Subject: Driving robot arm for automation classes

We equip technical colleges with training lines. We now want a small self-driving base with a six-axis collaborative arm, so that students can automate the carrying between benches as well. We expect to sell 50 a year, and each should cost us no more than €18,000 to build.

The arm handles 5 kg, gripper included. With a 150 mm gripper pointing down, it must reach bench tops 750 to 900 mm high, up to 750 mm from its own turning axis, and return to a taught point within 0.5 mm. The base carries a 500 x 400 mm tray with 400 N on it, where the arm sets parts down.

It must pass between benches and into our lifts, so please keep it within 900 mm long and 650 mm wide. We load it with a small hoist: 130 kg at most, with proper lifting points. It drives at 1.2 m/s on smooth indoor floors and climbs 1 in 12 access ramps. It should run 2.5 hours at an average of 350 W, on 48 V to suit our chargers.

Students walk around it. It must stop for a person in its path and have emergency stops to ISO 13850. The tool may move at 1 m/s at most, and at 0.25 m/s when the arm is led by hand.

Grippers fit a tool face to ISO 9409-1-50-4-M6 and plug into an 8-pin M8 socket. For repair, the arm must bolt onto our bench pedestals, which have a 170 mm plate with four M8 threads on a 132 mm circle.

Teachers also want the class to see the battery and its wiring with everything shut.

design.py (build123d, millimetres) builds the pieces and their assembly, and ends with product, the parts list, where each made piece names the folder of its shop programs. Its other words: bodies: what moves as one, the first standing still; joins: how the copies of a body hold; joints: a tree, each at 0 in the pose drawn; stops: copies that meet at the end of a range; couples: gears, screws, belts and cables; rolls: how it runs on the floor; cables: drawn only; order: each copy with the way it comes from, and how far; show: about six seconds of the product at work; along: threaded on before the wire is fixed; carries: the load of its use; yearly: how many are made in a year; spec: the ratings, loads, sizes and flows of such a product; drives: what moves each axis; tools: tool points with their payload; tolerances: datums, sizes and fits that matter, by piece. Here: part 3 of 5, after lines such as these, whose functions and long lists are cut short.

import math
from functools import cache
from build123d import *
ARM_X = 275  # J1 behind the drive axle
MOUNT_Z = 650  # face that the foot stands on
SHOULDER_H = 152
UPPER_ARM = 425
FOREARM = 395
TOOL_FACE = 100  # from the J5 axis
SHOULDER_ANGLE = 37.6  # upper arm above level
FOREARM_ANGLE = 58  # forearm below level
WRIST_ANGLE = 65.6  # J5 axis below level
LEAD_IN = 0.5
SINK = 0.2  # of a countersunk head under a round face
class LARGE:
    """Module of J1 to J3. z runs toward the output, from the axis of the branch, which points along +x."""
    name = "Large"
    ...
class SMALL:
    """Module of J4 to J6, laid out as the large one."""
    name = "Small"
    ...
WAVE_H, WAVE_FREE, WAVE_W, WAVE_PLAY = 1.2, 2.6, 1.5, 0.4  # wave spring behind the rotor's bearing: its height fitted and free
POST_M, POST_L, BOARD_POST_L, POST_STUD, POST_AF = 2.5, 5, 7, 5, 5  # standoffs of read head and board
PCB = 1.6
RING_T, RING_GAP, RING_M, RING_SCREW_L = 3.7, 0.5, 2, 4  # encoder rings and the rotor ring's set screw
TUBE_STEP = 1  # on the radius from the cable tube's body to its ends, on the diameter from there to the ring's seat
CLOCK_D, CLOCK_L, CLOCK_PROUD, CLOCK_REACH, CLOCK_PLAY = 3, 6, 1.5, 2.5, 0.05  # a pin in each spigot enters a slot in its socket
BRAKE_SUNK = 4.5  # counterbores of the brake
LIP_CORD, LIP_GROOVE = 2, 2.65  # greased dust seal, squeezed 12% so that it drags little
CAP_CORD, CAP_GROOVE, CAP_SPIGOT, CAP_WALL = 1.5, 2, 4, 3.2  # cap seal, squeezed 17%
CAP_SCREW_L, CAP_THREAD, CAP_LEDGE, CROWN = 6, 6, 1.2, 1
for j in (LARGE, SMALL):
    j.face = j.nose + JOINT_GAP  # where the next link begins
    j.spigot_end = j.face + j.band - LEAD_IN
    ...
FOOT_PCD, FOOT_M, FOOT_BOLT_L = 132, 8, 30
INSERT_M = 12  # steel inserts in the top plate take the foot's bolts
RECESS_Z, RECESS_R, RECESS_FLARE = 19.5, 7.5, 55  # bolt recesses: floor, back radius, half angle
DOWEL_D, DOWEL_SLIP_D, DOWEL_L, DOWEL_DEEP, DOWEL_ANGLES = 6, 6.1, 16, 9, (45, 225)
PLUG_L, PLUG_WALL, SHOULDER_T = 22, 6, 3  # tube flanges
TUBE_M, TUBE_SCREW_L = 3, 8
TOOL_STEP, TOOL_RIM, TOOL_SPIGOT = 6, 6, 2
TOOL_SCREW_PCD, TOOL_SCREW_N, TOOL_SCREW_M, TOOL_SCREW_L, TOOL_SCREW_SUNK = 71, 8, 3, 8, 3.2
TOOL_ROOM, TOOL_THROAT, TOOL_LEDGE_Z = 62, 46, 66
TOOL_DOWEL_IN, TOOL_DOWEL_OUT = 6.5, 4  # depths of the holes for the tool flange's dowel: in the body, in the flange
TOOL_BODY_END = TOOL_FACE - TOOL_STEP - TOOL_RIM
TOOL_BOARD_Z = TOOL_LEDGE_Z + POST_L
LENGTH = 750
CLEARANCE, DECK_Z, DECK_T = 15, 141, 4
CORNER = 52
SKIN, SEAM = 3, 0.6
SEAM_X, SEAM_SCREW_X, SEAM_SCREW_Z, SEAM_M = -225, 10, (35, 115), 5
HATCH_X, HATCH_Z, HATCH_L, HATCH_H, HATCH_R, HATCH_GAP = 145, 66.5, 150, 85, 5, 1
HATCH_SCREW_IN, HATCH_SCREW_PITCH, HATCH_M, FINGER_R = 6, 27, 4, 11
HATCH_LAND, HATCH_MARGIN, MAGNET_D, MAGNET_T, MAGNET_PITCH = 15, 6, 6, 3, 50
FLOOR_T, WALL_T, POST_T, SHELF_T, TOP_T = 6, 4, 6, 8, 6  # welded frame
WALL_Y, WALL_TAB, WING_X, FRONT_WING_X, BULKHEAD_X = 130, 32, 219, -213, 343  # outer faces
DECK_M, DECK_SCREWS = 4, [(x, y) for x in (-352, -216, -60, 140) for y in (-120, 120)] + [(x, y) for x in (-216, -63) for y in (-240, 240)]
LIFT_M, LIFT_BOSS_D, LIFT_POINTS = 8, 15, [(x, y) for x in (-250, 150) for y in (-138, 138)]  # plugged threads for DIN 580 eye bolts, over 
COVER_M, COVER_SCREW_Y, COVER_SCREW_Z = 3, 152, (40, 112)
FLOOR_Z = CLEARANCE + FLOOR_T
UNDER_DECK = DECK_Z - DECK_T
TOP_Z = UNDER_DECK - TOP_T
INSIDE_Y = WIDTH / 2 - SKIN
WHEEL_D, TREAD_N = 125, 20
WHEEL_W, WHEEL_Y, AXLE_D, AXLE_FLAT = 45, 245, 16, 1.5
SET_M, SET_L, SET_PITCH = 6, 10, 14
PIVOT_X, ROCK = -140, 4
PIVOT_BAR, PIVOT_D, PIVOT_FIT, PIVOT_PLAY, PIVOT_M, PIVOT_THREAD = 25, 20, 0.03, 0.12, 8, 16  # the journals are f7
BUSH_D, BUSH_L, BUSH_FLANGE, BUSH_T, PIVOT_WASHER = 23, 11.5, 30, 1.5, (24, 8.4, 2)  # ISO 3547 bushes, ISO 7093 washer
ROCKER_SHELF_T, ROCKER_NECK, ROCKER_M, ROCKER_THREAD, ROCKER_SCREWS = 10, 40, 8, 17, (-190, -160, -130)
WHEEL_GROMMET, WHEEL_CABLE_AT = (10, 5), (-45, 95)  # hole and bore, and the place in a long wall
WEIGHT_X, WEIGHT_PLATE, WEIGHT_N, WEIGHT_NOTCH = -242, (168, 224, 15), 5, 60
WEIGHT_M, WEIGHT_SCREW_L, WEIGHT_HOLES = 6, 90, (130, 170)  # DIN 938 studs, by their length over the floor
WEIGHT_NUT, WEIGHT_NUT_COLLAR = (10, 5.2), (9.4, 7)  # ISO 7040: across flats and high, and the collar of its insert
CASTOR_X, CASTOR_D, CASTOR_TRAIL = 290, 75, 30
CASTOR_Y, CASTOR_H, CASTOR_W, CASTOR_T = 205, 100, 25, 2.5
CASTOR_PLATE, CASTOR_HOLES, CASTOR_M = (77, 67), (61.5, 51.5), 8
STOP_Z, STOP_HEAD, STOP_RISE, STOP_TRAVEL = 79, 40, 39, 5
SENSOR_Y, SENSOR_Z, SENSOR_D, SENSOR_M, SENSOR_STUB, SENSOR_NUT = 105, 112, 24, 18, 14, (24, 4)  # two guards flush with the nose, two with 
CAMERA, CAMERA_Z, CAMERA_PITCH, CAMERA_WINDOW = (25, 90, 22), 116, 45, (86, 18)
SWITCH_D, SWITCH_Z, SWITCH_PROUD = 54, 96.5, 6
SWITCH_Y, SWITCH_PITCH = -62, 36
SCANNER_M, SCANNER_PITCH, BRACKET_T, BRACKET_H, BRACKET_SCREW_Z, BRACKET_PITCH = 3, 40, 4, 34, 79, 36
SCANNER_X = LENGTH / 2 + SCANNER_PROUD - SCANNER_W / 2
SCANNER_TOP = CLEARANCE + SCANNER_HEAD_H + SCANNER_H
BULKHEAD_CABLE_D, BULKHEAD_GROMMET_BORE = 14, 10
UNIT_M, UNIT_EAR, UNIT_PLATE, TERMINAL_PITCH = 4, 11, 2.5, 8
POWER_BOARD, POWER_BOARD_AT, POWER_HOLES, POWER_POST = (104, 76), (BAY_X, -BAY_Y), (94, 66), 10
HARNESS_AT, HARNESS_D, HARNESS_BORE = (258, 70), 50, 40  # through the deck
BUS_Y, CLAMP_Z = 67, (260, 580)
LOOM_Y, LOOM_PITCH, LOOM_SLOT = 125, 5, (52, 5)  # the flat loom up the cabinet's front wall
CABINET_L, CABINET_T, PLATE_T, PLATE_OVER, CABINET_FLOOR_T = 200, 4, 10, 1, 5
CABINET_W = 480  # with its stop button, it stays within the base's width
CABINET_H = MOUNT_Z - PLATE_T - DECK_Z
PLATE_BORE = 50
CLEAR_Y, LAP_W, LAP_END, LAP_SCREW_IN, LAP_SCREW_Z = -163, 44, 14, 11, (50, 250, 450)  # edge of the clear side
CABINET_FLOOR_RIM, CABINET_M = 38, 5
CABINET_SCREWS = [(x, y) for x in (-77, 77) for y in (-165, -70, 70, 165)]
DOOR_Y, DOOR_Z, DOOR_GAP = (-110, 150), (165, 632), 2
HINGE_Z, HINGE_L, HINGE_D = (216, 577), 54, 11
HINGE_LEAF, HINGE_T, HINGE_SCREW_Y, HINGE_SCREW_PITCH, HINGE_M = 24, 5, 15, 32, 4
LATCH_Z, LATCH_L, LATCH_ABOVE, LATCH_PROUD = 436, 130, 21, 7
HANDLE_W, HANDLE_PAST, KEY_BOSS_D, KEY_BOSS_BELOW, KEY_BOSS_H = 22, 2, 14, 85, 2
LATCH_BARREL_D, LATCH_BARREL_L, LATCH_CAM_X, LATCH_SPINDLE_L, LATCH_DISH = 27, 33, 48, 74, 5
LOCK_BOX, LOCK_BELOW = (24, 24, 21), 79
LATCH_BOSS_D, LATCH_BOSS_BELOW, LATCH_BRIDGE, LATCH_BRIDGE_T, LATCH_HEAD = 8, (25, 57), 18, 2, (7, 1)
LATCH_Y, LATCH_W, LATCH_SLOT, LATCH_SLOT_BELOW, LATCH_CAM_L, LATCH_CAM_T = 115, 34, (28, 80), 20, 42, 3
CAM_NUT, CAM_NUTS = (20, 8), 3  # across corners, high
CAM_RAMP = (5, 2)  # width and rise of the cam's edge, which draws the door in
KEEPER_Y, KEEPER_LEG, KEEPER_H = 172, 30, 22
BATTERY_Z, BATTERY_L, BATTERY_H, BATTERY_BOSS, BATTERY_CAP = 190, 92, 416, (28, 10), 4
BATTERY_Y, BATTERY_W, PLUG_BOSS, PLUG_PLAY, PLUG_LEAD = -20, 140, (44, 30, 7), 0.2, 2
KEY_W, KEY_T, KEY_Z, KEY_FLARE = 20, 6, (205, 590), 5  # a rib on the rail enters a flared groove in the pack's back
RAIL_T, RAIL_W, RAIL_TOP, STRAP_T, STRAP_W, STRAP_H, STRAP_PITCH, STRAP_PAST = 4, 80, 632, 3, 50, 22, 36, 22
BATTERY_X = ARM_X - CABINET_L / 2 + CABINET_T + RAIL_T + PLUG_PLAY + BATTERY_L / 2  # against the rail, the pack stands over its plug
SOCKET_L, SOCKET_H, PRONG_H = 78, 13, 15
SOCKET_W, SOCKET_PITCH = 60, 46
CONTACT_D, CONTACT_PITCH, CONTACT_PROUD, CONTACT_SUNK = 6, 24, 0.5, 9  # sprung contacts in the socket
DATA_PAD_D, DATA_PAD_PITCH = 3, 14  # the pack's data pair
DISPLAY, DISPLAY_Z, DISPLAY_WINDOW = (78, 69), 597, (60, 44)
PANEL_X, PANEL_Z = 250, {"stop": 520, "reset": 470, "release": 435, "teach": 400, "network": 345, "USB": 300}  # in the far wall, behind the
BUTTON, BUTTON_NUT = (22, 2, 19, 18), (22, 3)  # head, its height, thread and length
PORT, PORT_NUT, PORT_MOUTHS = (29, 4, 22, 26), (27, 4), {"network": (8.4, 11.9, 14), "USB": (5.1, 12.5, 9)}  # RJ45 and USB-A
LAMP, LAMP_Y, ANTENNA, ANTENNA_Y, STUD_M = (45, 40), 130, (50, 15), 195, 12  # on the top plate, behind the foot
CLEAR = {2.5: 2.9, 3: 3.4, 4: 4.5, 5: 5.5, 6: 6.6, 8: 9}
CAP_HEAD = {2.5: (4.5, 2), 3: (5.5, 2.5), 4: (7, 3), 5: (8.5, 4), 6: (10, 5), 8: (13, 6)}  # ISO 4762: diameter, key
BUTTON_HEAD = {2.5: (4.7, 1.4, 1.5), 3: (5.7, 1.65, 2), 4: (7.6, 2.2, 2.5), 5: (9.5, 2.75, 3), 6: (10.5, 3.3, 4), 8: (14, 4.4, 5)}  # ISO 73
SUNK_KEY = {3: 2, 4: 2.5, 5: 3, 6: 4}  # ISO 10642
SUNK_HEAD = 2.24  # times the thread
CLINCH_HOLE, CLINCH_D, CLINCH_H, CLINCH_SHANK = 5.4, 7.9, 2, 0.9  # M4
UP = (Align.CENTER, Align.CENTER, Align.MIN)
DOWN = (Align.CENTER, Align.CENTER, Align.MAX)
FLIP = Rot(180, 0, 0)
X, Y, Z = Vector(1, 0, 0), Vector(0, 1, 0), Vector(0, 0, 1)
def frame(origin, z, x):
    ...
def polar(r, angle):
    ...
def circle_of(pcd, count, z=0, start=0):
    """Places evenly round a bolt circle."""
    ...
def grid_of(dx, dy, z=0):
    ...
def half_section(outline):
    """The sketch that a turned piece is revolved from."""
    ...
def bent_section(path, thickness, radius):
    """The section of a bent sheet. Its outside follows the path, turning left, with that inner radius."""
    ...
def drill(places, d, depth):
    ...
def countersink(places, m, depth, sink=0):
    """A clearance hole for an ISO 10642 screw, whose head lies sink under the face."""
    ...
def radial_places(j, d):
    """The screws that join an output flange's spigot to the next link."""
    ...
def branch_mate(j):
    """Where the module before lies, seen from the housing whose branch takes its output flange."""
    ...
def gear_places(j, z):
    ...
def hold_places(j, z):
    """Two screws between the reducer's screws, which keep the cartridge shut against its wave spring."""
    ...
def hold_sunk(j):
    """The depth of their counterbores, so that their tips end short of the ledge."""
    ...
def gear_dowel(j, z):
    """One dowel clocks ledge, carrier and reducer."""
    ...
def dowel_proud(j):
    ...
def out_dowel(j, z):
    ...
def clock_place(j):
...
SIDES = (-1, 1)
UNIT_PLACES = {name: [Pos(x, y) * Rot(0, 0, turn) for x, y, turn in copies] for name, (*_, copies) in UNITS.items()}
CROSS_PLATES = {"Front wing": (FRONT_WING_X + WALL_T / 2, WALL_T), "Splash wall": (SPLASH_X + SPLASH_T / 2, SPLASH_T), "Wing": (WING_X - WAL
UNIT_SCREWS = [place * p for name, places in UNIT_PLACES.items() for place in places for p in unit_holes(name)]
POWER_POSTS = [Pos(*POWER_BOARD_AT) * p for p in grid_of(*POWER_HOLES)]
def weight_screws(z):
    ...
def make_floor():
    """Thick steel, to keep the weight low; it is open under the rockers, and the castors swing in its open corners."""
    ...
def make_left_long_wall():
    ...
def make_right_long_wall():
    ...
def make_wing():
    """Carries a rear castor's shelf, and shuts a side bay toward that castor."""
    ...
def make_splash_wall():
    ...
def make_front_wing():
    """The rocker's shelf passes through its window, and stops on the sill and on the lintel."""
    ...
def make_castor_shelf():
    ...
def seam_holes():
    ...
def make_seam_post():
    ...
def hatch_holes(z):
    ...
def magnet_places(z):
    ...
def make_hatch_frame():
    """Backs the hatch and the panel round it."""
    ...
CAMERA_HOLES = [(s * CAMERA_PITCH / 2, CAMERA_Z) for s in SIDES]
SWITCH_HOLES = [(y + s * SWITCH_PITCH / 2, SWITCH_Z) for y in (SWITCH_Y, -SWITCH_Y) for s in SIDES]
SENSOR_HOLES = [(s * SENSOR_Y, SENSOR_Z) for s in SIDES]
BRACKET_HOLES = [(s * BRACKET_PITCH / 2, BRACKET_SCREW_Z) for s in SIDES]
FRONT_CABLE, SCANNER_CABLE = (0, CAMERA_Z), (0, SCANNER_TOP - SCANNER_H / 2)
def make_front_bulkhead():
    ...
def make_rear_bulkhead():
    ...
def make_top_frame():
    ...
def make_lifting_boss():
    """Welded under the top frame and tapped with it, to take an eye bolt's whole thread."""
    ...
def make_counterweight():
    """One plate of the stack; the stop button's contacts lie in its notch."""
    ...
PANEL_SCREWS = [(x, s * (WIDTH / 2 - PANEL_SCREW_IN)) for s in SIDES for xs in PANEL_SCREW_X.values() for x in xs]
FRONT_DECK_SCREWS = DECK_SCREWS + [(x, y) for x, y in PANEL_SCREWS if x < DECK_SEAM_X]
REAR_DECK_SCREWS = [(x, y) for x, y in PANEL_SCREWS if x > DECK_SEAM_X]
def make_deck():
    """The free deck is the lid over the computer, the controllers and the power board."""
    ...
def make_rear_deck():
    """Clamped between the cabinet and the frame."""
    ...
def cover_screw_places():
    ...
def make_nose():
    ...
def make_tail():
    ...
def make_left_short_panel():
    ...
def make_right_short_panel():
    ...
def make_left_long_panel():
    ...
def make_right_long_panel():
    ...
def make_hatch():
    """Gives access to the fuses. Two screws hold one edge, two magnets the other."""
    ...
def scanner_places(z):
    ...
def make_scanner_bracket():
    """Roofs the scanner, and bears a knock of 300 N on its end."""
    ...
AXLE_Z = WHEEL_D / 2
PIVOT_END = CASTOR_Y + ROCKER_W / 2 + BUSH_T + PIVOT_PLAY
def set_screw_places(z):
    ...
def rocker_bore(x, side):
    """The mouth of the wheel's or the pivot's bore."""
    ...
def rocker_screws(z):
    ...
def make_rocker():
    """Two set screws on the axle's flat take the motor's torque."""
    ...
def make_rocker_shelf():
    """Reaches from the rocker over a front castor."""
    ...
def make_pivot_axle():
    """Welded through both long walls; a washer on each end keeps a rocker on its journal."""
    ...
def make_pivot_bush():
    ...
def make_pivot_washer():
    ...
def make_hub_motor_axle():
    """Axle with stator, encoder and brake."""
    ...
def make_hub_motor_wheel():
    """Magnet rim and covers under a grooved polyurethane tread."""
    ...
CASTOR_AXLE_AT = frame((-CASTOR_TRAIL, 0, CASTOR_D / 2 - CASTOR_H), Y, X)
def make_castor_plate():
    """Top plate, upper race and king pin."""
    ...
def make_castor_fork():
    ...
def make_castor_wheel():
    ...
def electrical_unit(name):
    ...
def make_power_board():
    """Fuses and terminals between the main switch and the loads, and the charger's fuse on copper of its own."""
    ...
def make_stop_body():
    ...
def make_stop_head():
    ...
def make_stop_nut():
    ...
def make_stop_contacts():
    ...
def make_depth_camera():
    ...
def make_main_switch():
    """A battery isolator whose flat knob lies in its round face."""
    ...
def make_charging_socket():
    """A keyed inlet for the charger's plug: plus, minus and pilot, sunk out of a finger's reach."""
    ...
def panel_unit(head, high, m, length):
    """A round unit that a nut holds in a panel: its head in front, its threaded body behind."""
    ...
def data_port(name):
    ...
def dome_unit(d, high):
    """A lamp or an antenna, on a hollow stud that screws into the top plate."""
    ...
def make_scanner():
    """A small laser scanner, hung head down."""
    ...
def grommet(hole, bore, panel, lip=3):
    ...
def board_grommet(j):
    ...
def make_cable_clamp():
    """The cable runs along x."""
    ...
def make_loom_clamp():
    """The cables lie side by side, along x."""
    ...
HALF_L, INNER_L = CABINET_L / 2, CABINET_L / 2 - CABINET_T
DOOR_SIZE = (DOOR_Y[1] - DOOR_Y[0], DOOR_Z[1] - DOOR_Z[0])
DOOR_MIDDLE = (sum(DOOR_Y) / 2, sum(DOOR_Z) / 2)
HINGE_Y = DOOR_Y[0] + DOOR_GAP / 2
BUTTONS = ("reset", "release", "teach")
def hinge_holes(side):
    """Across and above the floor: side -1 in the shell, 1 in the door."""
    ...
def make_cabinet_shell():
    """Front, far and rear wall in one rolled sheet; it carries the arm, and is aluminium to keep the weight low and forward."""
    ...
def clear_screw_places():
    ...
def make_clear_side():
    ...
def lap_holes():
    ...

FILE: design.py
def make_lap_strip():
    """Doubles the shell's free edge and takes the clear side's screws."""
    with BuildPart() as part:
        with BuildSketch():
            with Locations((0, CABINET_H / 2)):
                RectangleRounded(LAP_W, CABINET_H - 2 * LAP_END, 3)
        extrude(amount=CABINET_T)
        drill(lap_holes(), COVER_M, CABINET_T)
    return part.part


def make_cabinet_floor():
    with BuildPart() as part:
        with BuildSketch():
            RectangleRounded(2 * INNER_L, CABINET_W - 2 * CABINET_T, CORNER - CABINET_T)
            RectangleRounded(2 * (INNER_L - CABINET_FLOOR_RIM), CABINET_W - 2 * (CABINET_T + CABINET_FLOOR_RIM), 15, mode=Mode.SUBTRACT)
        extrude(amount=CABINET_FLOOR_T)
        countersink([Pos(x, y, CABINET_FLOOR_T) for x, y in CABINET_SCREWS], CABINET_M, CABINET_FLOOR_T)
    return part.part


def stud_places(z):
    """Of the warning lamp and the antenna."""
    return [Pos(PANEL_X - ARM_X, y, z) for y in (LAMP_Y, ANTENNA_Y)]


def make_top_plate():
    with BuildPart() as part:
        with BuildSketch():
            RectangleRounded(CABINET_L + 2 * PLATE_OVER, CABINET_W + 2 * PLATE_OVER, CORNER + PLATE_OVER)
            Circle(PLATE_BORE / 2, mode=Mode.SUBTRACT)
        extrude(amount=PLATE_T)
        drill(circle_of(FOOT_PCD, 4, PLATE_T), INSERT_M, PLATE_T)
        drill(stud_places(PLATE_T), STUD_M, PLATE_T)
        drill(dowel_places(PLATE_T), DOWEL_D, PLATE_T)
    return part.part


LATCH_SLOT_Z = LATCH_Z - LATCH_SLOT_BELOW - LATCH_SLOT[1] / 2


def make_door():
    with BuildPart() as part:
        with BuildSketch():
            with Locations(DOOR_MIDDLE):
                RectangleRounded(DOOR_SIZE[0] - 2 * DOOR_GAP, DOOR_SIZE[1] - 2 * DOOR_GAP, 8 - DOOR_GAP)
            with Locations((LATCH_Y, LATCH_SLOT_Z)):
                RectangleRounded(*LATCH_SLOT, 2, mode=Mode.SUBTRACT)
            with Locations((LATCH_Y, LATCH_Z)):
                Circle(LATCH_BARREL_D / 2 + 0.25, mode=Mode.SUBTRACT)
        extrude(amount=CABINET_T)
        drill([Pos(y, z, CABINET_T) for y, z in hinge_holes(1)], CLINCH_HOLE, CABINET_T)
    return part.part


def make_keeper():
    """One leg stops the door, the other takes the latch's cam."""
    deep, edge = HALF_L - LATCH_CAM_X, KEEPER_Y - KEEPER_LEG
    with BuildPart() as part:
        extrude(bent_section([(INNER_L, edge), (INNER_L, KEEPER_Y), (deep, KEEPER_Y), (deep, edge)], CABINET_T, CABINET_T), KEEPER_H / 2, both=True)
    return part.part


RAIL_X = BATTERY_X - ARM_X
STRAP_Z = BATTERY_Z + BATTERY_H
STRAP_SCREW_Z = STRAP_Z + STRAP_H - 5


def socket_screw_places(z):
    return [Pos(0, s * SOCKET_PITCH / 2, z) for s in SIDES]


def strap_screw_places(x):
    return [frame((x, s * STRAP_PITCH / 2, STRAP_SCREW_Z), X, Z) for s in SIDES]


def make_battery_rail():
    """An upright on the front wall, bent to the shelf that the battery stands on."""
    under = BATTERY_Z - RAIL_T
    section = bent_section([(-INNER_L, RAIL_TOP), (-INNER_L, under), (RAIL_X + BATTERY_L / 2, under)], RAIL_T, RAIL_T)
    with BuildPart() as part:
        extrude(Plane.XZ * section, RAIL_W / 2, both=True)
        with BuildSketch(Plane.XY.offset(under)):
            with Locations((RAIL_X, 0)):
                RectangleRounded(PLUG_BOSS[0] + 1, PLUG_BOSS[1] + 1, 4)
        extrude(amount=RAIL_T, mode=Mode.SUBTRACT)
        countersink([Pos(RAIL_X, 0) * p for p in socket_screw_places(BATTERY_Z)], 4, RAIL_T)
        drill(strap_screw_places(RAIL_T - INNER_L), 3, RAIL_T)
    return part.part


def make_battery_key():
    """Welded on the rail: it steers the pack over its plug, and holds a pack that is the wrong way round clear of it."""
    with BuildPart() as part:
        with BuildSketch():
            with Locations((0, sum(KEY_Z) / 2)):
                RectangleRounded(KEY_W, KEY_Z[1] - KEY_Z[0], 4)
        extrude(amount=KEY_T)
    return part.part


def make_battery_strap():
    """Hooks over the boss on the battery's top and holds it down on its plug; a long key reaches its screws through the door."""
    back = RAIL_T - INNER_L
    section = bent_section([(back, STRAP_Z + STRAP_H), (back, STRAP_Z), (RAIL_X + STRAP_PAST, STRAP_Z)], STRAP_T, STRAP_T)
    with BuildPart() as part:
        extrude(Plane.XZ * section, STRAP_W / 2, both=True)
        drill([Pos(RAIL_X, 0, STRAP_Z + STRAP_T)], BATTERY_BOSS[0] + 0.5, STRAP_T)
        drill(strap_screw_places(back + STRAP_T), CLEAR[3], STRAP_T)
    return part.part


def make_battery():
    """A ribbed extruded case between two end caps, with a recess for its plug in the bottom and a lock boss on top."""
    back, groove = -BATTERY_L / 2, KEY_W / 2 + PLUG_PLAY
    with BuildPart() as part:
        with BuildSketch():
            RectangleRounded(BATTERY_L, BATTERY_W, 10)
            Polygon((back, -groove - KEY_FLARE), (back + KEY_FLARE, -groove), (back + KEY_T, -groove),
                    (back + KEY_T, groove), (back + KEY_FLARE, groove), (back, groove + KEY_FLARE), align=None, mode=Mode.SUBTRACT)
        extrude(amount=BATTERY_H)
        with Locations(*[(x, s * BATTERY_W / 2, BATTERY_H / 2) for s in SIDES for x in (-32, 19, 25, 31)]):
            Box(4, 4, BATTERY_H - 2 * BATTERY_CAP, mode=Mode.SUBTRACT)
        for z in (BATTERY_CAP, BATTERY_H - BATTERY_CAP):
            with BuildSketch(Plane.XY.offset(z)):
                RectangleRounded(BATTERY_L + 2, BATTERY_W + 2, 11)
                RectangleRounded(BATTERY_L - 2 * SEAM, BATTERY_W - 2 * SEAM, 10 - SEAM, mode=Mode.SUBTRACT)
            extrude(amount=SEAM / 2, both=True, mode=Mode.SUBTRACT)
        with Locations(Pos(-BATTERY_L / 2, 0) * Rot(0, 45, 0)):
            Box(RAIL_T, BATTERY_W, RAIL_T, mode=Mode.SUBTRACT)
        revolve(half_section([(0, BATTERY_H), (BATTERY_BOSS[0], BATTERY_H), (BATTERY_BOSS[0], BATTERY_H + BATTERY_BOSS[1], 5), (0, BATTERY_H + BATTERY_BOSS[1])]), Axis.Z)
        with BuildSketch():
            RectangleRounded(PLUG_BOSS[0] + 2 * PLUG_PLAY, PLUG_BOSS[1] + 2 * PLUG_PLAY, 4)
        extrude(amount=PLUG_BOSS[2] + CONTACT_PROUD, mode=Mode.SUBTRACT)
        chamfer(part.faces().sort_by(Axis.Z)[0].inner_wires()[0].edges(), PLUG_LEAD)
    return part.part


def contact_places(z):
    return [Pos(s * CONTACT_PITCH / 2, 0, z) for s in SIDES]


def make_battery_socket():
    """Hangs under the shelf; its plug reaches up into the battery, its prongs guard the terminals."""
    with BuildPart() as part:
        with BuildSketch():
            RectangleRounded(SOCKET_L, SOCKET_W, 8)
        extrude(amount=-SOCKET_H)
        fillet(part.edges().group_by(Axis.Z)[0], 4)
        with BuildSketch():
            RectangleRounded(*PLUG_BOSS[:2], 4)
        extrude(amount=RAIL_T + PLUG_BOSS[2])
        chamfer(part.edges().group_by(Axis.Z)[-1], PLUG_LEAD)
        with Locations(*[(0, s * DATA_PAD_PITCH / 2, RAIL_T + PLUG_BOSS[2]) for s in SIDES]):
            Cylinder(DATA_PAD_D / 2, CONTACT_PROUD, align=UP)
        for x, length, height in ((29, 8, PRONG_H), (23, 4, PRONG_H - 5), (8, 4, PRONG_H - 5)):
            with Locations(*[(s * x, 0, -SOCKET_H) for s in SIDES]):
                Box(length, 20, height, align=DOWN)
        drill(socket_screw_places(0), 4, 10)
        drill(contact_places(RAIL_T + PLUG_BOSS[2]), CONTACT_D, RAIL_T + PLUG_BOSS[2] + CONTACT_SUNK)
    return part.part


def make_display():
    """Shows the battery's charge through the far wall; its controller is on its back."""
    with BuildPart() as part:
        Box(*DISPLAY, 8, align=UP)
        chamfer(part.edges().group_by(Axis.Z)[-1], 2)
        Box(DISPLAY_WINDOW[0] - 3, DISPLAY_WINDOW[1] - 3, CABINET_T, align=DOWN)
        with Locations((0, -3, 8)):
            Box(28, 44, 5, align=UP)
    return part.part


def hinge_leaf(side):
    """Half a die-cast hinge, about its pin: side -1 has the end knuckles and the pin, side 1 the middle knuckle."""
    third, r = HINGE_L / 3, HINGE_D / 2
    with BuildPart() as part:
        with BuildSketch(Plane.YZ.offset(-r)):
            with Locations((side * HINGE_LEAF / 2, 0)):
                RectangleRounded(HINGE_LEAF - 2, HINGE_L, 3)
        extrude(amount=HINGE_T)
        Cylinder(r + 0.3, HINGE_L, mode=Mode.SUBTRACT)
        with Locations(*([(0, 0, s * third) for s in SIDES] if side < 0 else [(0, 0, 0)])):
            Cylinder(r, third - 0.2 * (side > 0))
            Box(HINGE_T, r + 2, third - 0.2 * (side > 0), align=(Align.MAX, Align.MIN if side > 0 else Align.MAX, Align.CENTER))
        Cylinder(2 if side < 0 else 2.05, HINGE_L, mode=Mode.ADD if side < 0 else Mode.SUBTRACT)
        countersink([frame((HINGE_T - r, side * HINGE_SCREW_Y, s * HINGE_SCREW_PITCH / 2), X, Z) for s in SIDES], HINGE_M, HINGE_T)
    return part.part

def make_latch_housing():
    """Face plate, dish, lock box, spindle barrel, and a bridge screwed on two bosses. z points out of the door, x down it."""
    slot_w, slot_l = LATCH_SLOT[0] - 0.4, LATCH_SLOT[1] - 0.4
    middle = LATCH_Z - LATCH_SLOT_Z
    with BuildPart() as part:
        with BuildSketch():
            with Locations((LATCH_L / 2 - LATCH_ABOVE, 0)):
                RectangleRounded(LATCH_L, LATCH_W, 6)
        extrude(amount=2.5)
        with BuildSketch():
            with Locations((middle, 0)):
                RectangleRounded(slot_l, slot_w, 2)
        extrude(amount=-LATCH_DISH)
        with Locations((LOCK_BELOW, 0)):
            Box(*LOCK_BOX, align=DOWN)
        chamfer(part.edges().group_by(Axis.Z)[0], 3)
        with Locations((LATCH_BOSS_BELOW[0] - LATCH_BOSS_D / 2 - 0.5, 0, -LATCH_BRIDGE)):
            Box(LOCK_BELOW - LATCH_BOSS_BELOW[0], LATCH_BOSS_D + 3, LATCH_BRIDGE_T, align=(Align.MIN, Align.CENTER, Align.MIN))
        with Locations(*[(below, 0) for below in LATCH_BOSS_BELOW]):
            Cylinder(LATCH_BOSS_D / 2, LATCH_BRIDGE, align=DOWN)
            Cylinder(LATCH_HEAD[0] / 2, LATCH_BRIDGE + LATCH_HEAD[1], align=DOWN)
        Cylinder(LATCH_BARREL_D / 2, LATCH_BARREL_L, align=DOWN)
        drill([Pos(0, 0, 2.5)], 10.1, LATCH_BARREL_L + 2.5)
    return part.part


def make_latch_nut():
    with BuildPart() as part:
        with BuildSketch(Plane.XY.offset(-CABINET_T)):
            RegularPolygon(LATCH_W / 2 - 1, 6, major_radius=False, rotation=30)
            Circle(LATCH_BARREL_D / 2, mode=Mode.SUBTRACT)
        extrude(amount=-5)
    return part.part


def make_latch_handle():
    """Handle with its lock cylinder and threaded spindle."""
    nuts = LATCH_BARREL_L + 0.2
    with BuildPart() as part:
        with BuildSketch(Plane.XY.offset(2.7)):
            with Locations((LATCH_L / 2 - LATCH_ABOVE + HANDLE_PAST, 0)):
                SlotOverall(LATCH_L, HANDLE_W)
        extrude(amount=LATCH_PROUD - 2.7)
        with Locations((KEY_BOSS_BELOW, 0, LATCH_PROUD)):
            Cylinder(KEY_BOSS_D / 2, KEY_BOSS_H, align=UP)
        revolve(half_section([(0, 2.7), (10, 2.7), (10, -nuts), (13, -nuts), (13, -nuts - 4), (6, -nuts - 4), (6, -LATCH_SPINDLE_L), (0, -LATCH_SPINDLE_L)]), Axis.Z)
    return part.part


def make_latch_cam():
    """The cam between the chamfered nuts that set it on the spindle."""
    top, (across, high) = -LATCH_BARREL_L - 5, CAM_NUT
    with BuildPart() as part:
        with BuildSketch(Plane.XY.offset(top)):
            RegularPolygon(across / 2, 6)
        extrude(amount=-CAM_NUTS * high)
        for z in (top - k * high for k in range(CAM_NUTS + 1)):
            revolve(half_section([(across - 4, z), (across + 1, z + 2), (across + 1, z - 2)]), Axis.Z, mode=Mode.SUBTRACT)
        with BuildSketch(Plane.XY.offset(-LATCH_CAM_X - CAM_RAMP[1])) as tongue:
            with Locations((0, LATCH_CAM_L / 2 - 5)):
                SlotOverall(LATCH_CAM_L + 10, 20, rotation=90)
        extrude(amount=CAM_RAMP[1] - LATCH_CAM_T)
        extrude(tongue.sketch, CAM_RAMP[1], taper=math.degrees(math.atan2(*CAM_RAMP)))
        drill([Pos()], 6, LATCH_SPINDLE_L)
    return part.part


# ---------------------------------------------------------------- fasteners

def shank(m, length):
    return [(m, -length, 0.11 * m), (0, -length)]


def key_socket(across, top, deep):
    with BuildSketch(Plane.XY.offset(top)) as socket:
        RegularPolygon(across / 2, 6, major_radius=False)
    return extrude(socket.sketch, -deep, mode=Mode.PRIVATE)


@cache
def cap_screw(m, length):
    head, key = CAP_HEAD[m]
    with BuildPart() as part:
        revolve(half_section([(0, m), (head, m, 0.1 * m), (head, 0), (m, 0), *shank(m, length)]), Axis.Z)
        add(key_socket(key, m, 0.55 * m), mode=Mode.SUBTRACT)
    return part.part


@cache
def button_screw(m, length):
    head, high, key = BUTTON_HEAD[m]
    with BuildPart() as part:
        revolve(half_section([(0, high), (0.4 * head, high), (0.9 * head, 0.4 * high), (head, 0.15 * high), (head, 0), (m, 0), *shank(m, length)]), Axis.Z)
        add(key_socket(key, high, 0.6 * high), mode=Mode.SUBTRACT)
    return part.part


@cache
def sunk_screw(m, length):
    head = SUNK_HEAD * m
    with BuildPart() as part:
        revolve(half_section([(0, 0), (head, 0), (m, (m - head) / 2), *shank(m, length)]), Axis.Z)
        add(key_socket(SUNK_KEY[m], 0, 0.44 * m), mode=Mode.SUBTRACT)
    return part.part


def set_screw(m, length):
    with BuildPart() as part:
        revolve(half_section([(0, 0), (m, 0), *shank(m, length)]), Axis.Z)
        add(key_socket(m / 2, 0, 0.65 * m), mode=Mode.SUBTRACT)
    return part.part


def standoff(m, length, stud, across):
    with BuildPart() as part:
        with BuildSketch():
            RegularPolygon(across / 2, 6, major_radius=False)
        extrude(amount=length)
        Cylinder(m / 2, stud, align=DOWN)
        drill([Pos(0, 0, length)], m, min(length - 1, 2 * m))
    return part.part


def pin(d, length, tip):
    with BuildPart() as part:
        revolve(half_section([(0, 0), (d, 0, tip), (d, length, tip), (0, length)]), Axis.Z)
    return part.part


def make_counterweight_screw():
    """A stud; its short end is run home in the floor."""
    with BuildPart() as part:
        revolve(half_section([(0, -WEIGHT_M), (WEIGHT_M, -WEIGHT_M, LEAD_IN), (WEIGHT_M, WEIGHT_SCREW_L, LEAD_IN), (0, WEIGHT_SCREW_L)]), Axis.Z)
    return part.part


def make_counterweight_nut():
    collar, top = WEIGHT_NUT_COLLAR
    with BuildPart() as part:
        add(thin_nut(WEIGHT_M, *WEIGHT_NUT))
        revolve(half_section([(WEIGHT_M, WEIGHT_NUT[1]), (collar, WEIGHT_NUT[1]), (collar, top, 0.7), (WEIGHT_M, top)]), Axis.Z)
    return part.part


def make_foot_insert():
    with BuildPart() as part:
        revolve(half_section([(FOOT_M, 0), (INSERT_M, 0), (INSERT_M, -PLATE_T, 1), (FOOT_M, -PLATE_T)]), Axis.Z)
    return part.part


def make_clinch_nut():
    with BuildPart() as part:
        revolve(half_section([(DECK_M, -CLINCH_SHANK), (CLINCH_HOLE, -CLINCH_SHANK), (CLINCH_HOLE, 0), (CLINCH_D, 0), (CLINCH_D, CLINCH_H), (DECK_M, CLINCH_H)]), Axis.Z)
    return part.part


# ---------------------------------------------------------------- places

def sloped(angle):
    """Toward the front, that far above level."""
    along, up = polar(1, angle)
    return Vector(-along, 0, up)


UPPER, FORE, WRIST = sloped(SHOULDER_ANGLE), sloped(-FOREARM_ANGLE), sloped(-WRIST_ANGLE)
P1 = Vector(ARM_X, 0, MOUNT_Z + SHOULDER_H)
P2 = P1 - Y * LARGE.offset
P3 = P2 + UPPER * UPPER_ARM
P4 = P3 + Y * LARGE.offset + FORE * FOREARM
P5 = P4 - Y * SMALL.offset
P6 = P5 + WRIST * SMALL.offset
BRAKE_PARTS = ("brake body", "brake disc", "brake hub")


class Module:

    def __init__(self, name, size, k, at, axis, branch, clock, link, output_link, travel):
        self.name, self.size, self.k, self.at, self.axis, self.travel = name, size, k, at, axis, travel
        self.case, self.out = frame(at, axis, branch), frame(at, axis, clock)
        self.link, self.output_link, self.rotor = link, output_link, name + " rotor"

    def all(self, piece, count=1):
        if self.size is LARGE and piece in BRAKE_PARTS:  # J1 has a lighter brake of the same size
            return named(f"Large {piece}", self.k - 1) if self.k else named(f"Swing {piece}")
        return named(f"{self.size.name} {piece}", self.k, count)

    def one(self, piece):
        return self.all(piece)[0]


def named(piece, k=0, count=1):
    """The names of the k-th set of that many copies."""
    return [f"{piece}-{k * count + n + 1}" for n in range(count)]


# The ranges are the bare arm's; on this cabinet the controller keeps J2 and J3 short of it
ELBOW_BEND, WRIST_BEND = SHOULDER_ANGLE + FOREARM_ANGLE, WRIST_ANGLE - FOREARM_ANGLE
MODULES = J1, J2, J3, J4, J5, J6 = [
    Module("J1", LARGE, 0, P1, -Z, -Y, X, "shoulder", "frame", (-175, 175)),
    Module("J2", LARGE, 1, P2, Y, UPPER, -Z, "upper arm", "shoulder", (-85 - SHOULDER_ANGLE, 265 - SHOULDER_ANGLE)),
    Module("J3", LARGE, 2, P3, Y, -UPPER, FORE, "upper arm", "forearm", (ELBOW_BEND - 160, ELBOW_BEND + 160)),
    Module("J4", SMALL, 0, P4, -Y, -FORE, WRIST, "forearm", "wrist 1", (-175 - WRIST_BEND, 175 - WRIST_BEND)),
    Module("J5", SMALL, 1, P5, WRIST, Y, -Y, "wrist 1", "wrist 2", (-175, 175)),
    Module("J6", SMALL, 2, P6, -Y, -WRIST, -WRIST, "wrist 2", "tool", (-175, 175)),
]
L_CASE, L_OUT = [m.case for m in MODULES[:3]], [m.out for m in MODULES[:3]]
S_CASE, S_OUT = [m.case for m in MODULES[3:]], [m.out for m in MODULES[3:]]
UPPER_FLANGES = [m.case * branch_mate(LARGE) for m in (J2, J3)]
UPPER_TUBE_AT = frame(P2 + UPPER * (LARGE.branch + SHOULDER_T), UPPER, Y)
COLLARS = [frame(P2, UPPER, Y), frame(P3, -UPPER, Y)]
ELBOW_AT = frame(P3 + Y * LARGE.offset, Y, FORE)
FORE_TUBE_AT = ELBOW_AT * ELBOW_TUBE
FORE_FLANGE = J4.case * branch_mate(SMALL)
FOOT_AT, CABINET_AT = Pos(ARM_X, 0, MOUNT_Z), Pos(ARM_X, 0, DECK_Z)

WHEELS = [frame((0, s * WHEEL_Y, WHEEL_D / 2), s * Y, Z) for s in SIDES]
ROCKERS = [Pos(0, s * CASTOR_Y, 0) for s in SIDES]
PIVOT_AT = frame((PIVOT_X, 0, AXLE_Z), Y, X)
PIVOT_ENDS = [frame((PIVOT_X, s * PIVOT_END, AXLE_Z), s * Y, X) for s in SIDES]
CASTORS = [Pos(sx * CASTOR_X, sy * CASTOR_Y, CASTOR_H) * Rot(0, 0, turn) for sx, sy, turn in ((-1, -1, 180), (-1, 1, 180), (1, -1, 180), (1, 1, 0))]
SHELVES = [Pos(WING_X, s * WALL_Y, CASTOR_H + SHELF_T * (s < 0)) * Rot(180 * (s < 0), 0, 0) for s in SIDES]
CROSS_AT = {name: [frame((x, s * WALL_Y, FLOOR_Z), s * X, s * Y) for s in SIDES] for name, (x, _) in CROSS_PLATES.items()}
POSTS = [frame((SEAM_X, s * (INSIDE_Y - POST_T), FLOOR_Z), s * Y, -s * X) for s in SIDES]
HATCH_FRAME_AT = frame((HATCH_X, POST_T - INSIDE_Y, HATCH_Z), -Y, X)
PANEL_AT = {name: frame((PANEL_X, CABINET_W / 2, z), Y, Z) for name, z in PANEL_Z.items()}
STOP_BUTTONS = [frame((-BULKHEAD_X, 0, STOP_Z), -X, Z), PANEL_AT["stop"]]
SENSORS = [frame((s * BULKHEAD_X, y, z), s * X, Z) for s in SIDES for y, z in SENSOR_HOLES]
LAMP_AT, ANTENNA_AT = (FOOT_AT * p for p in stud_places(0))
ENDS = [Rot(0, 0, 180), Pos()]
DOOR_AT = frame((ARM_X + INNER_L, 0, 0), X, Y)
HINGES = [Pos(ARM_X + HALF_L + HINGE_D / 2, HINGE_Y, z) for z in HINGE_Z]
LATCH_AT = frame((ARM_X + HALF_L, LATCH_Y, LATCH_Z), X, -Z)
RAIL_AT = Pos(ARM_X, BATTERY_Y, 0)
SOCKET_AT = Pos(BATTERY_X, BATTERY_Y, BATTERY_Z - RAIL_T)
POWER_BOARD_Z = FLOOR_Z + POWER_POST
CLAMPS, LOOM_CLAMPS = ([frame((ARM_X - INNER_L, y, z), X, Z) for z in CLAMP_Z] for y in (BUS_Y, LOOM_Y))


def at(places, shape, spots=(Pos(),)):
    """A copy at each of the spots, in each of the places."""
    return [place * spot * shape for place in places for spot in spots]


def sunk(places):
    return [p * Pos(0, 0, -SINK) for p in places]


def lift(z):
    return [Pos(0, 0, z)]


def board_place(j):
    """A drive board's parts and plugs face the cap."""
    return Pos(0, 0, j.board_z) * FLIP


def ring_screw(j):
    """Its tip bears on the shaft's flat."""
    return Pos(0, 0, j.shaft_end) * ring_screw_place(2 * (flat_x(j) + RING_SCREW_L))[0]


def clock_pin(j):
    return clock_place(j)[0] * Pos(0, 0, CLOCK_PROUD - CLOCK_L)


def facing_x(x, way, holes):
    return [frame((x, y, z), way * X, Z) for y, z in holes]


def units_at(name):
    return [Pos(0, 0, FLOOR_Z) * place for place in UNIT_PLACES[name]]


if __name__ == "__main__":
    assembly = Compound(children=[
        Pos(0, 0, CLEARANCE) * make_floor(),  # Floor-1
        Pos(0, -WALL_Y, FLOOR_Z) * make_left_long_wall(),  # Left long wall-1
        Pos(0, WALL_Y, FLOOR_Z) * make_right_long_wall(),  # Right long wall-1
        *at(CROSS_AT["Front wing"], make_front_wing()),  # Front wing
        *at(CROSS_AT["Splash wall"], make_splash_wall()),  # Splash wall
        *at(CROSS_AT["Wing"], make_wing()),  # Wing
        *at(SHELVES, make_castor_shelf()),  # Castor shelf
        *at(POSTS, make_seam_post()),  # Seam post
        HATCH_FRAME_AT * make_hatch_frame(),  # Hatch frame-1
        frame((-BULKHEAD_X, 0, 0), X, Y) * make_front_bulkhead(),  # Front bulkhead-1
        frame((BULKHEAD_X - WALL_T, 0, 0), X, Y) * make_rear_bulkhead(),  # Rear bulkhead-1
        Pos(0, 0, TOP_Z) * make_top_frame(),  # Top frame-1
        *at([Pos(x, y, TOP_Z - SHELF_T) for x, y in LIFT_POINTS], make_lifting_boss()),  # Lifting boss
        PIVOT_AT * make_pivot_axle(),  # Pivot axle-1
        *[Pos(0, 0, FLOOR_Z + k * WEIGHT_PLATE[2]) * make_counterweight() for k in range(WEIGHT_N)],  # Counterweight
        *at(weight_screws(FLOOR_Z), make_counterweight_screw()),  # Counterweight screw
        *at(weight_screws(FLOOR_Z + WEIGHT_N * WEIGHT_PLATE[2]), make_counterweight_nut()),  # Counterweight nut
        Pos(0, 0, UNDER_DECK) * make_deck(),  # Deck-1
        Pos(0, 0, UNDER_DECK) * make_rear_deck(),  # Rear deck-1
        *[Pos(x, y, DECK_Z) * sunk_screw(DECK_M, 10) for x, y in FRONT_DECK_SCREWS + REAR_DECK_SCREWS],  # Deck screw
        *[Pos(x, y, UNDER_DECK) * pin(CLEAR[LIFT_M] + 0.2, DECK_T, LEAD_IN) for x, y in LIFT_POINTS],  # Lifting plug
        Pos(*HARNESS_AT, UNDER_DECK) * grommet(HARNESS_D, HARNESS_BORE, DECK_T),  # Deck grommet-1
        ENDS[0] * make_nose(),  # Nose-1
        ENDS[1] * make_tail(),  # Tail-1
        *at(ENDS, sunk_screw(COVER_M, 8), cover_screw_places()),  # Cover screw
        Pos() * make_left_short_panel(),  # Left short panel-1
        Pos() * make_left_long_panel(),  # Left long panel-1
        Pos() * make_right_short_panel(),  # Right short panel-1
        Pos() * make_right_long_panel(),  # Right long panel-1
        *at([Pos(x, y, UNDER_DECK - SKIN) * FLIP for x, y in PANEL_SCREWS], make_clinch_nut()),  # Clinch nut
        *at(POSTS, button_screw(SEAM_M, 8), [p * Pos(0, 0, SKIN) for p in seam_holes()]),  # Seam screw
        HATCH_FRAME_AT * Pos(0, 0, POST_T) * make_hatch(),  # Hatch-1
        *at([HATCH_FRAME_AT], button_screw(HATCH_M, 8), hatch_holes(POST_T + SKIN)),  # Hatch screw
        *at([HATCH_FRAME_AT], pin(MAGNET_D, MAGNET_T, 0.15), magnet_places(POST_T - MAGNET_T)),  # Hatch magnet

        *at(CASTORS, make_castor_plate()),  # Castor plate
        *at(CASTORS, make_castor_fork()),  # Castor fork
        *at(CASTORS, make_castor_wheel(), [CASTOR_AXLE_AT]),  # Castor wheel
        *at(CASTORS, button_screw(CASTOR_M, 12), [p * FLIP for p in grid_of(*CASTOR_HOLES, -CASTOR_T)]),  # Castor screw
        *at(ROCKERS, make_rocker()),  # Rocker
        *at(ROCKERS, make_pivot_bush(), rocker_bore(PIVOT_X, -1) + rocker_bore(PIVOT_X, 1)),  # Pivot bush
        *at(PIVOT_ENDS, make_pivot_washer()),  # Pivot washer
        *at(PIVOT_ENDS, cap_screw(PIVOT_M, 16), lift(PIVOT_WASHER[2])),  # Pivot screw
        *at(ROCKERS, make_rocker_shelf(), lift(CASTOR_H)),  # Rocker shelf
        *at(ROCKERS, cap_screw(ROCKER_M, 25), rocker_screws(CASTOR_H + ROCKER_SHELF_T)),  # Rocker screw
        *at(WHEELS, make_hub_motor_axle()),  # Hub motor axle
        *at(WHEELS, make_hub_motor_wheel()),  # Hub motor wheel
        *at(ROCKERS, set_screw(SET_M, SET_L), set_screw_places(AXLE_Z + AXLE_D / 2 - AXLE_FLAT + SET_L)),  # Axle set screw
        *[frame((WHEEL_CABLE_AT[0], s * (WALL_Y - WALL_T), WHEEL_CABLE_AT[1]), s * Y, X) * grommet(*WHEEL_GROMMET, WALL_T) for s in SIDES],  # Wheel grommet

        *at(units_at("Arm controller"), electrical_unit("Arm controller")),  # Arm controller
        *at(units_at("Computer"), electrical_unit("Computer")),  # Computer
        *at(units_at("Safety controller"), electrical_unit("Safety controller")),  # Safety controller
        *at(units_at("Wheel driver"), electrical_unit("Wheel driver")),  # Wheel driver
        *at(units_at("Converter"), electrical_unit("Converter")),  # Converter
        *at(units_at("Safety relay"), electrical_unit("Safety relay")),  # Safety relay
        *at(units_at("Contactor"), electrical_unit("Contactor")),  # Contactor
        *at(UNIT_SCREWS, cap_screw(UNIT_M, 8), lift(FLOOR_Z + UNIT_PLATE)),  # Unit screw
        *at(POWER_POSTS, standoff(3, POWER_POST, FLOOR_T, 5.5), lift(FLOOR_Z)),  # Power board standoff
        Pos(*POWER_BOARD_AT, POWER_BOARD_Z) * make_power_board(),  # Power board-1
        *at(POWER_POSTS, button_screw(3, 6), lift(POWER_BOARD_Z + PCB)),  # Power board screw
        *at(CLAMPS, make_cable_clamp()),  # Cable clamp
        *at(LOOM_CLAMPS, make_loom_clamp()),  # Loom clamp
        *at(STOP_BUTTONS, make_stop_body()),  # Stop button body
        *at(STOP_BUTTONS, make_stop_head()),  # Stop button head
        *at(STOP_BUTTONS, make_stop_nut()),  # Stop button nut
        *at(STOP_BUTTONS, make_stop_contacts()),  # Stop button contacts
        frame((-BULKHEAD_X, 0, CAMERA_Z), -X, Z) * make_depth_camera(),  # Depth camera-1
        frame((BULKHEAD_X, SWITCH_Y, SWITCH_Z), X, Z) * make_main_switch(),  # Main switch-1
        frame((BULKHEAD_X, -SWITCH_Y, SWITCH_Z), X, Z) * make_charging_socket(),  # Charging socket-1
        *at(SENSORS, panel_unit(SENSOR_D, LENGTH / 2 - BULKHEAD_X, SENSOR_M, SENSOR_STUB)),  # Guard sensor
        *at(SENSORS, thin_nut(SENSOR_M, *SENSOR_NUT), lift(-WALL_T - SENSOR_NUT[1])),  # Guard sensor nut
        PANEL_AT["reset"] * panel_unit(*BUTTON),  # Reset button-1
        PANEL_AT["release"] * panel_unit(*BUTTON),  # Release button-1
        PANEL_AT["teach"] * panel_unit(*BUTTON),  # Teach button-1
        *at([PANEL_AT[name] for name in BUTTONS], thin_nut(BUTTON[2], *BUTTON_NUT), lift(-CABINET_T - BUTTON_NUT[1])),  # Button nut
        PANEL_AT["network"] * data_port("network"),  # Network socket-1
        PANEL_AT["USB"] * data_port("USB"),  # USB socket-1
        *at([PANEL_AT[name] for name in PORT_MOUTHS], thin_nut(PORT[2], *PORT_NUT), lift(-CABINET_T - PORT_NUT[1])),  # Data socket nut
        LAMP_AT * dome_unit(*LAMP),  # Warning lamp-1
        ANTENNA_AT * dome_unit(*ANTENNA),  # Antenna-1
        *at(facing_x(WALL_T - BULKHEAD_X, 1, CAMERA_HOLES) + facing_x(BULKHEAD_X - WALL_T, -1, SWITCH_HOLES), cap_screw(4, 10)),  # Bulkhead screw
        frame((BULKHEAD_X - WALL_T, *SCANNER_CABLE), X, Z) * grommet(BULKHEAD_CABLE_D, BULKHEAD_GROMMET_BORE, WALL_T),  # Scanner grommet-1
        Pos(BULKHEAD_X, 0, SCANNER_TOP) * make_scanner_bracket(),  # Scanner bracket-1
        *at(facing_x(BULKHEAD_X + BRACKET_T, 1, BRACKET_HOLES), button_screw(4, 8)),  # Bracket screw
        Pos(SCANNER_X, 0, SCANNER_TOP) * make_scanner(),  # Laser scanner-1
        *at([Pos(SCANNER_X, 0, SCANNER_TOP)], sunk_screw(SCANNER_M, 10), scanner_places(BRACKET_T)),  # Scanner screw

        CABINET_AT * make_cabinet_floor(),  # Cabinet floor-1
        CABINET_AT * make_cabinet_shell(),  # Cabinet shell-1
        *at([frame((ARM_X + x, CLEAR_Y, DECK_Z), X, Y) for x in (-INNER_L, INNER_L - CABINET_T)], make_lap_strip()),  # Lap strip
        Pos(ARM_X, 0, LATCH_Z) * make_keeper(),  # Keeper-1
        RAIL_AT * make_battery_rail(),  # Battery rail-1
        frame((ARM_X - INNER_L + RAIL_T, BATTERY_Y, 0), X, Y) * make_battery_key(),  # Battery key-1
        Pos(ARM_X, 0, MOUNT_Z - PLATE_T) * make_top_plate(),  # Top plate-1
        *[CABINET_AT * Pos(x, y, CABINET_FLOOR_T) * sunk_screw(CABINET_M, 16) for x, y in CABINET_SCREWS],  # Cabinet screw
        CABINET_AT * make_clear_side(),  # Clear side-1
        *at([CABINET_AT], sunk_screw(COVER_M, 8), clear_screw_places()),  # Clear side screw
        SOCKET_AT * make_battery_socket(),  # Battery socket-1
        *at([SOCKET_AT], pin(CONTACT_D, CONTACT_SUNK + RAIL_T + PLUG_BOSS[2] + CONTACT_PROUD, 0.4), contact_places(-CONTACT_SUNK)),  # Socket contact
        *at([SOCKET_AT], sunk_screw(4, 12), socket_screw_places(RAIL_T)),  # Socket screw
        Pos(BATTERY_X, BATTERY_Y, BATTERY_Z) * make_battery(),  # Battery-1
        RAIL_AT * make_battery_strap(),  # Battery strap-1
        *at([RAIL_AT], cap_screw(3, 6), strap_screw_places(RAIL_T + STRAP_T - INNER_L)),  # Strap screw
        frame((ARM_X, CABINET_W / 2 - CABINET_T, DISPLAY_Z), -Y, X) * make_display(),  # Display-1
        DOOR_AT * make_door(),  # Door-1
        *at(HINGES, hinge_leaf(-1)),  # Hinge fixed leaf
        *at(HINGES, hinge_leaf(1)),  # Hinge door leaf
        *at(facing_x(ARM_X + HALF_L + HINGE_T, 1, hinge_holes(-1) + hinge_holes(1)), sunk_screw(HINGE_M, 12)),  # Hinge screw
        *at(facing_x(ARM_X + INNER_L, -1, hinge_holes(-1) + hinge_holes(1)), make_clinch_nut()),  # Hinge nut
        LATCH_AT * make_latch_housing(),  # Latch housing-1
        LATCH_AT * make_latch_nut(),  # Latch nut-1
        LATCH_AT * make_latch_handle(),  # Latch handle-1
        LATCH_AT * make_latch_cam(),  # Latch cam-1

        *at([FOOT_AT], make_foot_insert(), circle_of(FOOT_PCD, 4)),  # Foot insert
        FOOT_AT * make_foot(),  # Foot-1
        *at([FOOT_AT], pin(DOWEL_D, DOWEL_L, 0.6), dowel_places(-PLATE_T)),  # Foot dowel
        *at([FOOT_AT], cap_screw(FOOT_M, FOOT_BOLT_L), circle_of(FOOT_PCD, 4, RECESS_Z)),  # Foot bolt
        UPPER_TUBE_AT * make_upper_arm_tube(),  # Upper arm tube-1
        *at(UPPER_FLANGES, make_upper_arm_flange()),  # Upper arm flange
        *at(UPPER_FLANGES, pin(CLOCK_D, CLOCK_L, 0.3), [clock_pin(LARGE)]),  # Upper arm pin
        *at(UPPER_FLANGES, sunk_screw(LARGE.radial_m, LARGE.radial_l), sunk(radial_places(LARGE, LARGE.neck))),  # Upper arm screw
        *at(COLLARS, make_collar()),  # Collar
        ELBOW_AT * make_elbow(),  # Elbow-1
        FORE_TUBE_AT * make_forearm_tube(),  # Forearm tube-1
        FORE_FLANGE * make_forearm_flange(),  # Forearm flange-1
        FORE_FLANGE * clock_pin(SMALL) * pin(CLOCK_D, CLOCK_L, 0.3),  # Forearm pin-1
        *at([FORE_FLANGE], sunk_screw(SMALL.radial_m, SMALL.radial_l), sunk(radial_places(SMALL, SMALL.neck))),  # Forearm screw
        *at(sunk([UPPER_TUBE_AT * p for p in UPPER_TUBE_SCREWS] + [FORE_TUBE_AT * p for p in FORE_TUBE_SCREWS]), sunk_screw(TUBE_M, TUBE_SCREW_L)),  # Tube screw
        J6.out * make_tool_body(),  # Tool body-1
        J6.out * make_tool_flange(),  # Tool flange-1
        *at([J6.out], pin(SMALL.dowel_d, SMALL.dowel_l, 0.4), tool_dowel(TOOL_BODY_END - TOOL_DOWEL_IN)),  # Tool dowel

        *at([J6.out], cap_screw(TOOL_SCREW_M, TOOL_SCREW_L), tool_screw_places(TOOL_FACE - TOOL_STEP - TOOL_SCREW_SUNK)),  # Tool screw
        *at([J6.out], standoff(POST_M, POST_L, POST_STUD, POST_AF), tool_board_places(TOOL_LEDGE_Z)),  # Tool board standoff
        J6.out * Pos(0, 0, TOOL_BOARD_Z) * make_tool_board(),  # Tool board-1
        J6.out * Pos(0, 0, TOOL_BOARD_Z) * board_grommet(SMALL),  # Tool board grommet-1
        *at([J6.out], button_screw(POST_M, 5), tool_board_places(TOOL_BOARD_Z + PCB)),  # Tool board screw
        J6.out * TOOL_SOCKET_PLACE * make_tool_socket(),  # Tool socket-1

        *at(L_CASE, make_large_housing()),  # Large housing
        *at(L_CASE, make_large_motor_carrier()),  # Large motor carrier
        *at(L_CASE, reducer_case(LARGE)),  # Large reducer case
        *at(L_OUT, reducer_output(LARGE)),  # Large reducer output
        *at(L_CASE, reducer_input(LARGE)),  # Large reducer input
        *at(L_CASE, cap_screw(LARGE.gear_m, LARGE.gear_l), gear_places(LARGE, LARGE.gear_z + LARGE.gear_t)),  # Large reducer screw
        *at(L_CASE, cap_screw(LARGE.hold_m, LARGE.hold_l), hold_places(LARGE, LARGE.gear_z + LARGE.gear_t - hold_sunk(LARGE))),  # Large cartridge screw
        *at(L_CASE, pin(LARGE.dowel_d, LARGE.dowel_l, 0.4), gear_dowel(LARGE, LARGE.seat - dowel_proud(LARGE))),  # Large carrier dowel
        *at(L_CASE, make_large_rotor_shaft()),  # Large rotor shaft
        *at(L_CASE, cap_screw(LARGE.in_m, LARGE.in_l), in_places(LARGE, LARGE.in_z - LARGE.shaft_t)),  # Large shaft screw
        *at(L_CASE, tube_bearing(LARGE, outer=True)),  # Large tube bearing outer ring
        *at(L_CASE, tube_bearing(LARGE, outer=False)),  # Large tube bearing inner ring
        *at(L_CASE, stator(LARGE)),  # Large stator
        *at(L_CASE, rotor(LARGE)),  # Large rotor
        *at(L_CASE, rotor_bearing(LARGE, outer=True)),  # Large bearing outer ring
        *at(L_CASE, rotor_bearing(LARGE, outer=False)),  # Large bearing inner ring
        *at(L_CASE, wave_spring(LARGE), lift(LARGE.wall_z - LARGE.bearing_w - WAVE_H)),  # Large wave spring
        *at(L_CASE, lead_sleeve(LARGE), lead_place(LARGE)),  # Large lead sleeve
        J1.case * brake_body(LARGE),  # Swing brake body-1
        J1.case * brake_disc(LARGE),  # Swing brake disc-1
        J1.case * brake_hub(LARGE),  # Swing brake hub-1
        *at(L_CASE[1:], brake_body(LARGE)),  # Large brake body
        *at(L_CASE[1:], brake_disc(LARGE)),  # Large brake disc
        *at(L_CASE[1:], brake_hub(LARGE)),  # Large brake hub
        *at(L_CASE, cap_screw(LARGE.brake_m, LARGE.brake_screw_l), brake_places(LARGE, LARGE.brake_back + BRAKE_SUNK)),  # Large brake screw
        *at(L_CASE, encoder_ring(LARGE, LARGE.ring_seat, screwed=True), lift(LARGE.shaft_end)),  # Large rotor encoder ring
        *at(L_CASE, set_screw(RING_M, RING_SCREW_L), [ring_screw(LARGE)]),  # Large ring screw
        *at(L_OUT, encoder_ring(LARGE, LARGE.tube_d - TUBE_STEP), lift(LARGE.tube_end)),  # Large output encoder ring
        *at(L_CASE, read_head(LARGE)),  # Large read head
        *at(L_CASE, standoff(POST_M, POST_L, POST_STUD, POST_AF), post_places(LARGE, LARGE.brake_back)),  # Large head standoff
        *at(L_CASE, standoff(POST_M, BOARD_POST_L, POST_STUD, POST_AF), post_places(LARGE, LARGE.reader_z - PCB)),  # Large board standoff
        *at(L_CASE, make_large_drive_board(), [board_place(LARGE)]),  # Large drive board
        *at(L_CASE, board_grommet(LARGE), [board_place(LARGE)]),  # Large board grommet
        *at(L_CASE, button_screw(POST_M, 5), post_places(LARGE, LARGE.board_z - PCB)),  # Large board screw
        *at(L_OUT, make_large_output_flange()),  # Large output flange
        *at(L_OUT, cap_screw(LARGE.out_m, LARGE.out_l), out_places(LARGE, LARGE.dish_z)),  # Large output screw
        *at(L_OUT, o_ring(LARGE.lip_seal, LIP_CORD), lift(sum(lip_groove(LARGE)) / 2)),  # Large dust seal
        *at(L_OUT, make_large_cable_tube()),  # Large cable tube
        *at(L_OUT, thin_nut(LARGE.tube_d, LARGE.nut_af, LARGE.nut_t), lift(LARGE.dish_z)),  # Large tube nut
        *at(L_OUT, pin(LARGE.dowel_d, LARGE.dowel_l, 0.4), out_dowel(LARGE, LARGE.dish_z - LARGE.dowel_l)),  # Large output dowel
        *at(L_OUT, pin(CLOCK_D, CLOCK_L, 0.3), [clock_pin(LARGE)]),  # Large clocking pin
        *at(L_OUT, sunk_screw(LARGE.radial_m, LARGE.radial_l), sunk(radial_places(LARGE, LARGE.neck))),  # Large radial screw
        *at(L_OUT, make_large_band(), lift(LARGE.face)),  # Large band
        *at(L_CASE, make_large_cap_ring()),  # Large cap ring
        *at(L_CASE, o_ring(LARGE.cap_seal, CAP_CORD), lift(sum(cap_groove(LARGE)) / 2)),  # Large cap seal
        *at(L_CASE, make_large_cap_cover(), [Pos(0, 0, LARGE.tail - CAP_LEDGE) * FLIP]),  # Large cap cover
        *at(L_CASE, button_screw(LARGE.cap_m, CAP_SCREW_L), cap_places(LARGE, LARGE.tail - LARGE.cap_floor)),  # Large cap screw

        *at(S_CASE, make_small_housing()),  # Small housing
        *at(S_CASE, make_small_motor_carrier()),  # Small motor carrier
        *at(S_CASE, reducer_case(SMALL)),  # Small reducer case
        *at(S_OUT, reducer_output(SMALL)),  # Small reducer output
        *at(S_CASE, reducer_input(SMALL)),  # Small reducer input
        *at(S_CASE, cap_screw(SMALL.gear_m, SMALL.gear_l), gear_places(SMALL, SMALL.gear_z + SMALL.gear_t)),  # Small reducer screw
        *at(S_CASE, cap_screw(SMALL.hold_m, SMALL.hold_l), hold_places(SMALL, SMALL.gear_z + SMALL.gear_t - hold_sunk(SMALL))),  # Small cartridge screw
        *at(S_CASE, pin(SMALL.dowel_d, SMALL.dowel_l, 0.4), gear_dowel(SMALL, SMALL.seat - dowel_proud(SMALL))),  # Small carrier dowel
        *at(S_CASE, make_small_rotor_shaft()),  # Small rotor shaft
        *at(S_CASE, cap_screw(SMALL.in_m, SMALL.in_l), in_places(SMALL, SMALL.in_z - SMALL.shaft_t)),  # Small shaft screw
        *at(S_CASE, tube_bearing(SMALL, outer=True)),  # Small tube bearing outer ring
        *at(S_CASE, tube_bearing(SMALL, outer=False)),  # Small tube bearing inner ring
        *at(S_CASE, stator(SMALL)),  # Small stator
        *at(S_CASE, rotor(SMALL)),  # Small rotor
        *at(S_CASE, rotor_bearing(SMALL, outer=True)),  # Small bearing outer ring
        *at(S_CASE, rotor_bearing(SMALL, outer=False)),  # Small bearing inner ring
        *at(S_CASE, wave_spring(SMALL), lift(SMALL.wall_z - SMALL.bearing_w - WAVE_H)),  # Small wave spring
        *at(S_CASE, lead_sleeve(SMALL), lead_place(SMALL)),  # Small lead sleeve
        *at(S_CASE, brake_body(SMALL)),  # Small brake body
        *at(S_CASE, brake_disc(SMALL)),  # Small brake disc
        *at(S_CASE, brake_hub(SMALL)),  # Small brake hub
        *at(S_CASE, cap_screw(SMALL.brake_m, SMALL.brake_screw_l), brake_places(SMALL, SMALL.brake_back + BRAKE_SUNK)),  # Small brake screw
        *at(S_CASE, encoder_ring(SMALL, SMALL.ring_seat, screwed=True), lift(SMALL.shaft_end)),  # Small rotor encoder ring
        *at(S_CASE, set_screw(RING_M, RING_SCREW_L), [ring_screw(SMALL)]),  # Small ring screw
        *at(S_OUT, encoder_ring(SMALL, SMALL.tube_d - TUBE_STEP), lift(SMALL.tube_end)),  # Small output encoder ring
        *at(S_CASE, read_head(SMALL)),  # Small read head
        *at(S_CASE, standoff(POST_M, POST_L, POST_STUD, POST_AF), post_places(SMALL, SMALL.brake_back)),  # Small head standoff
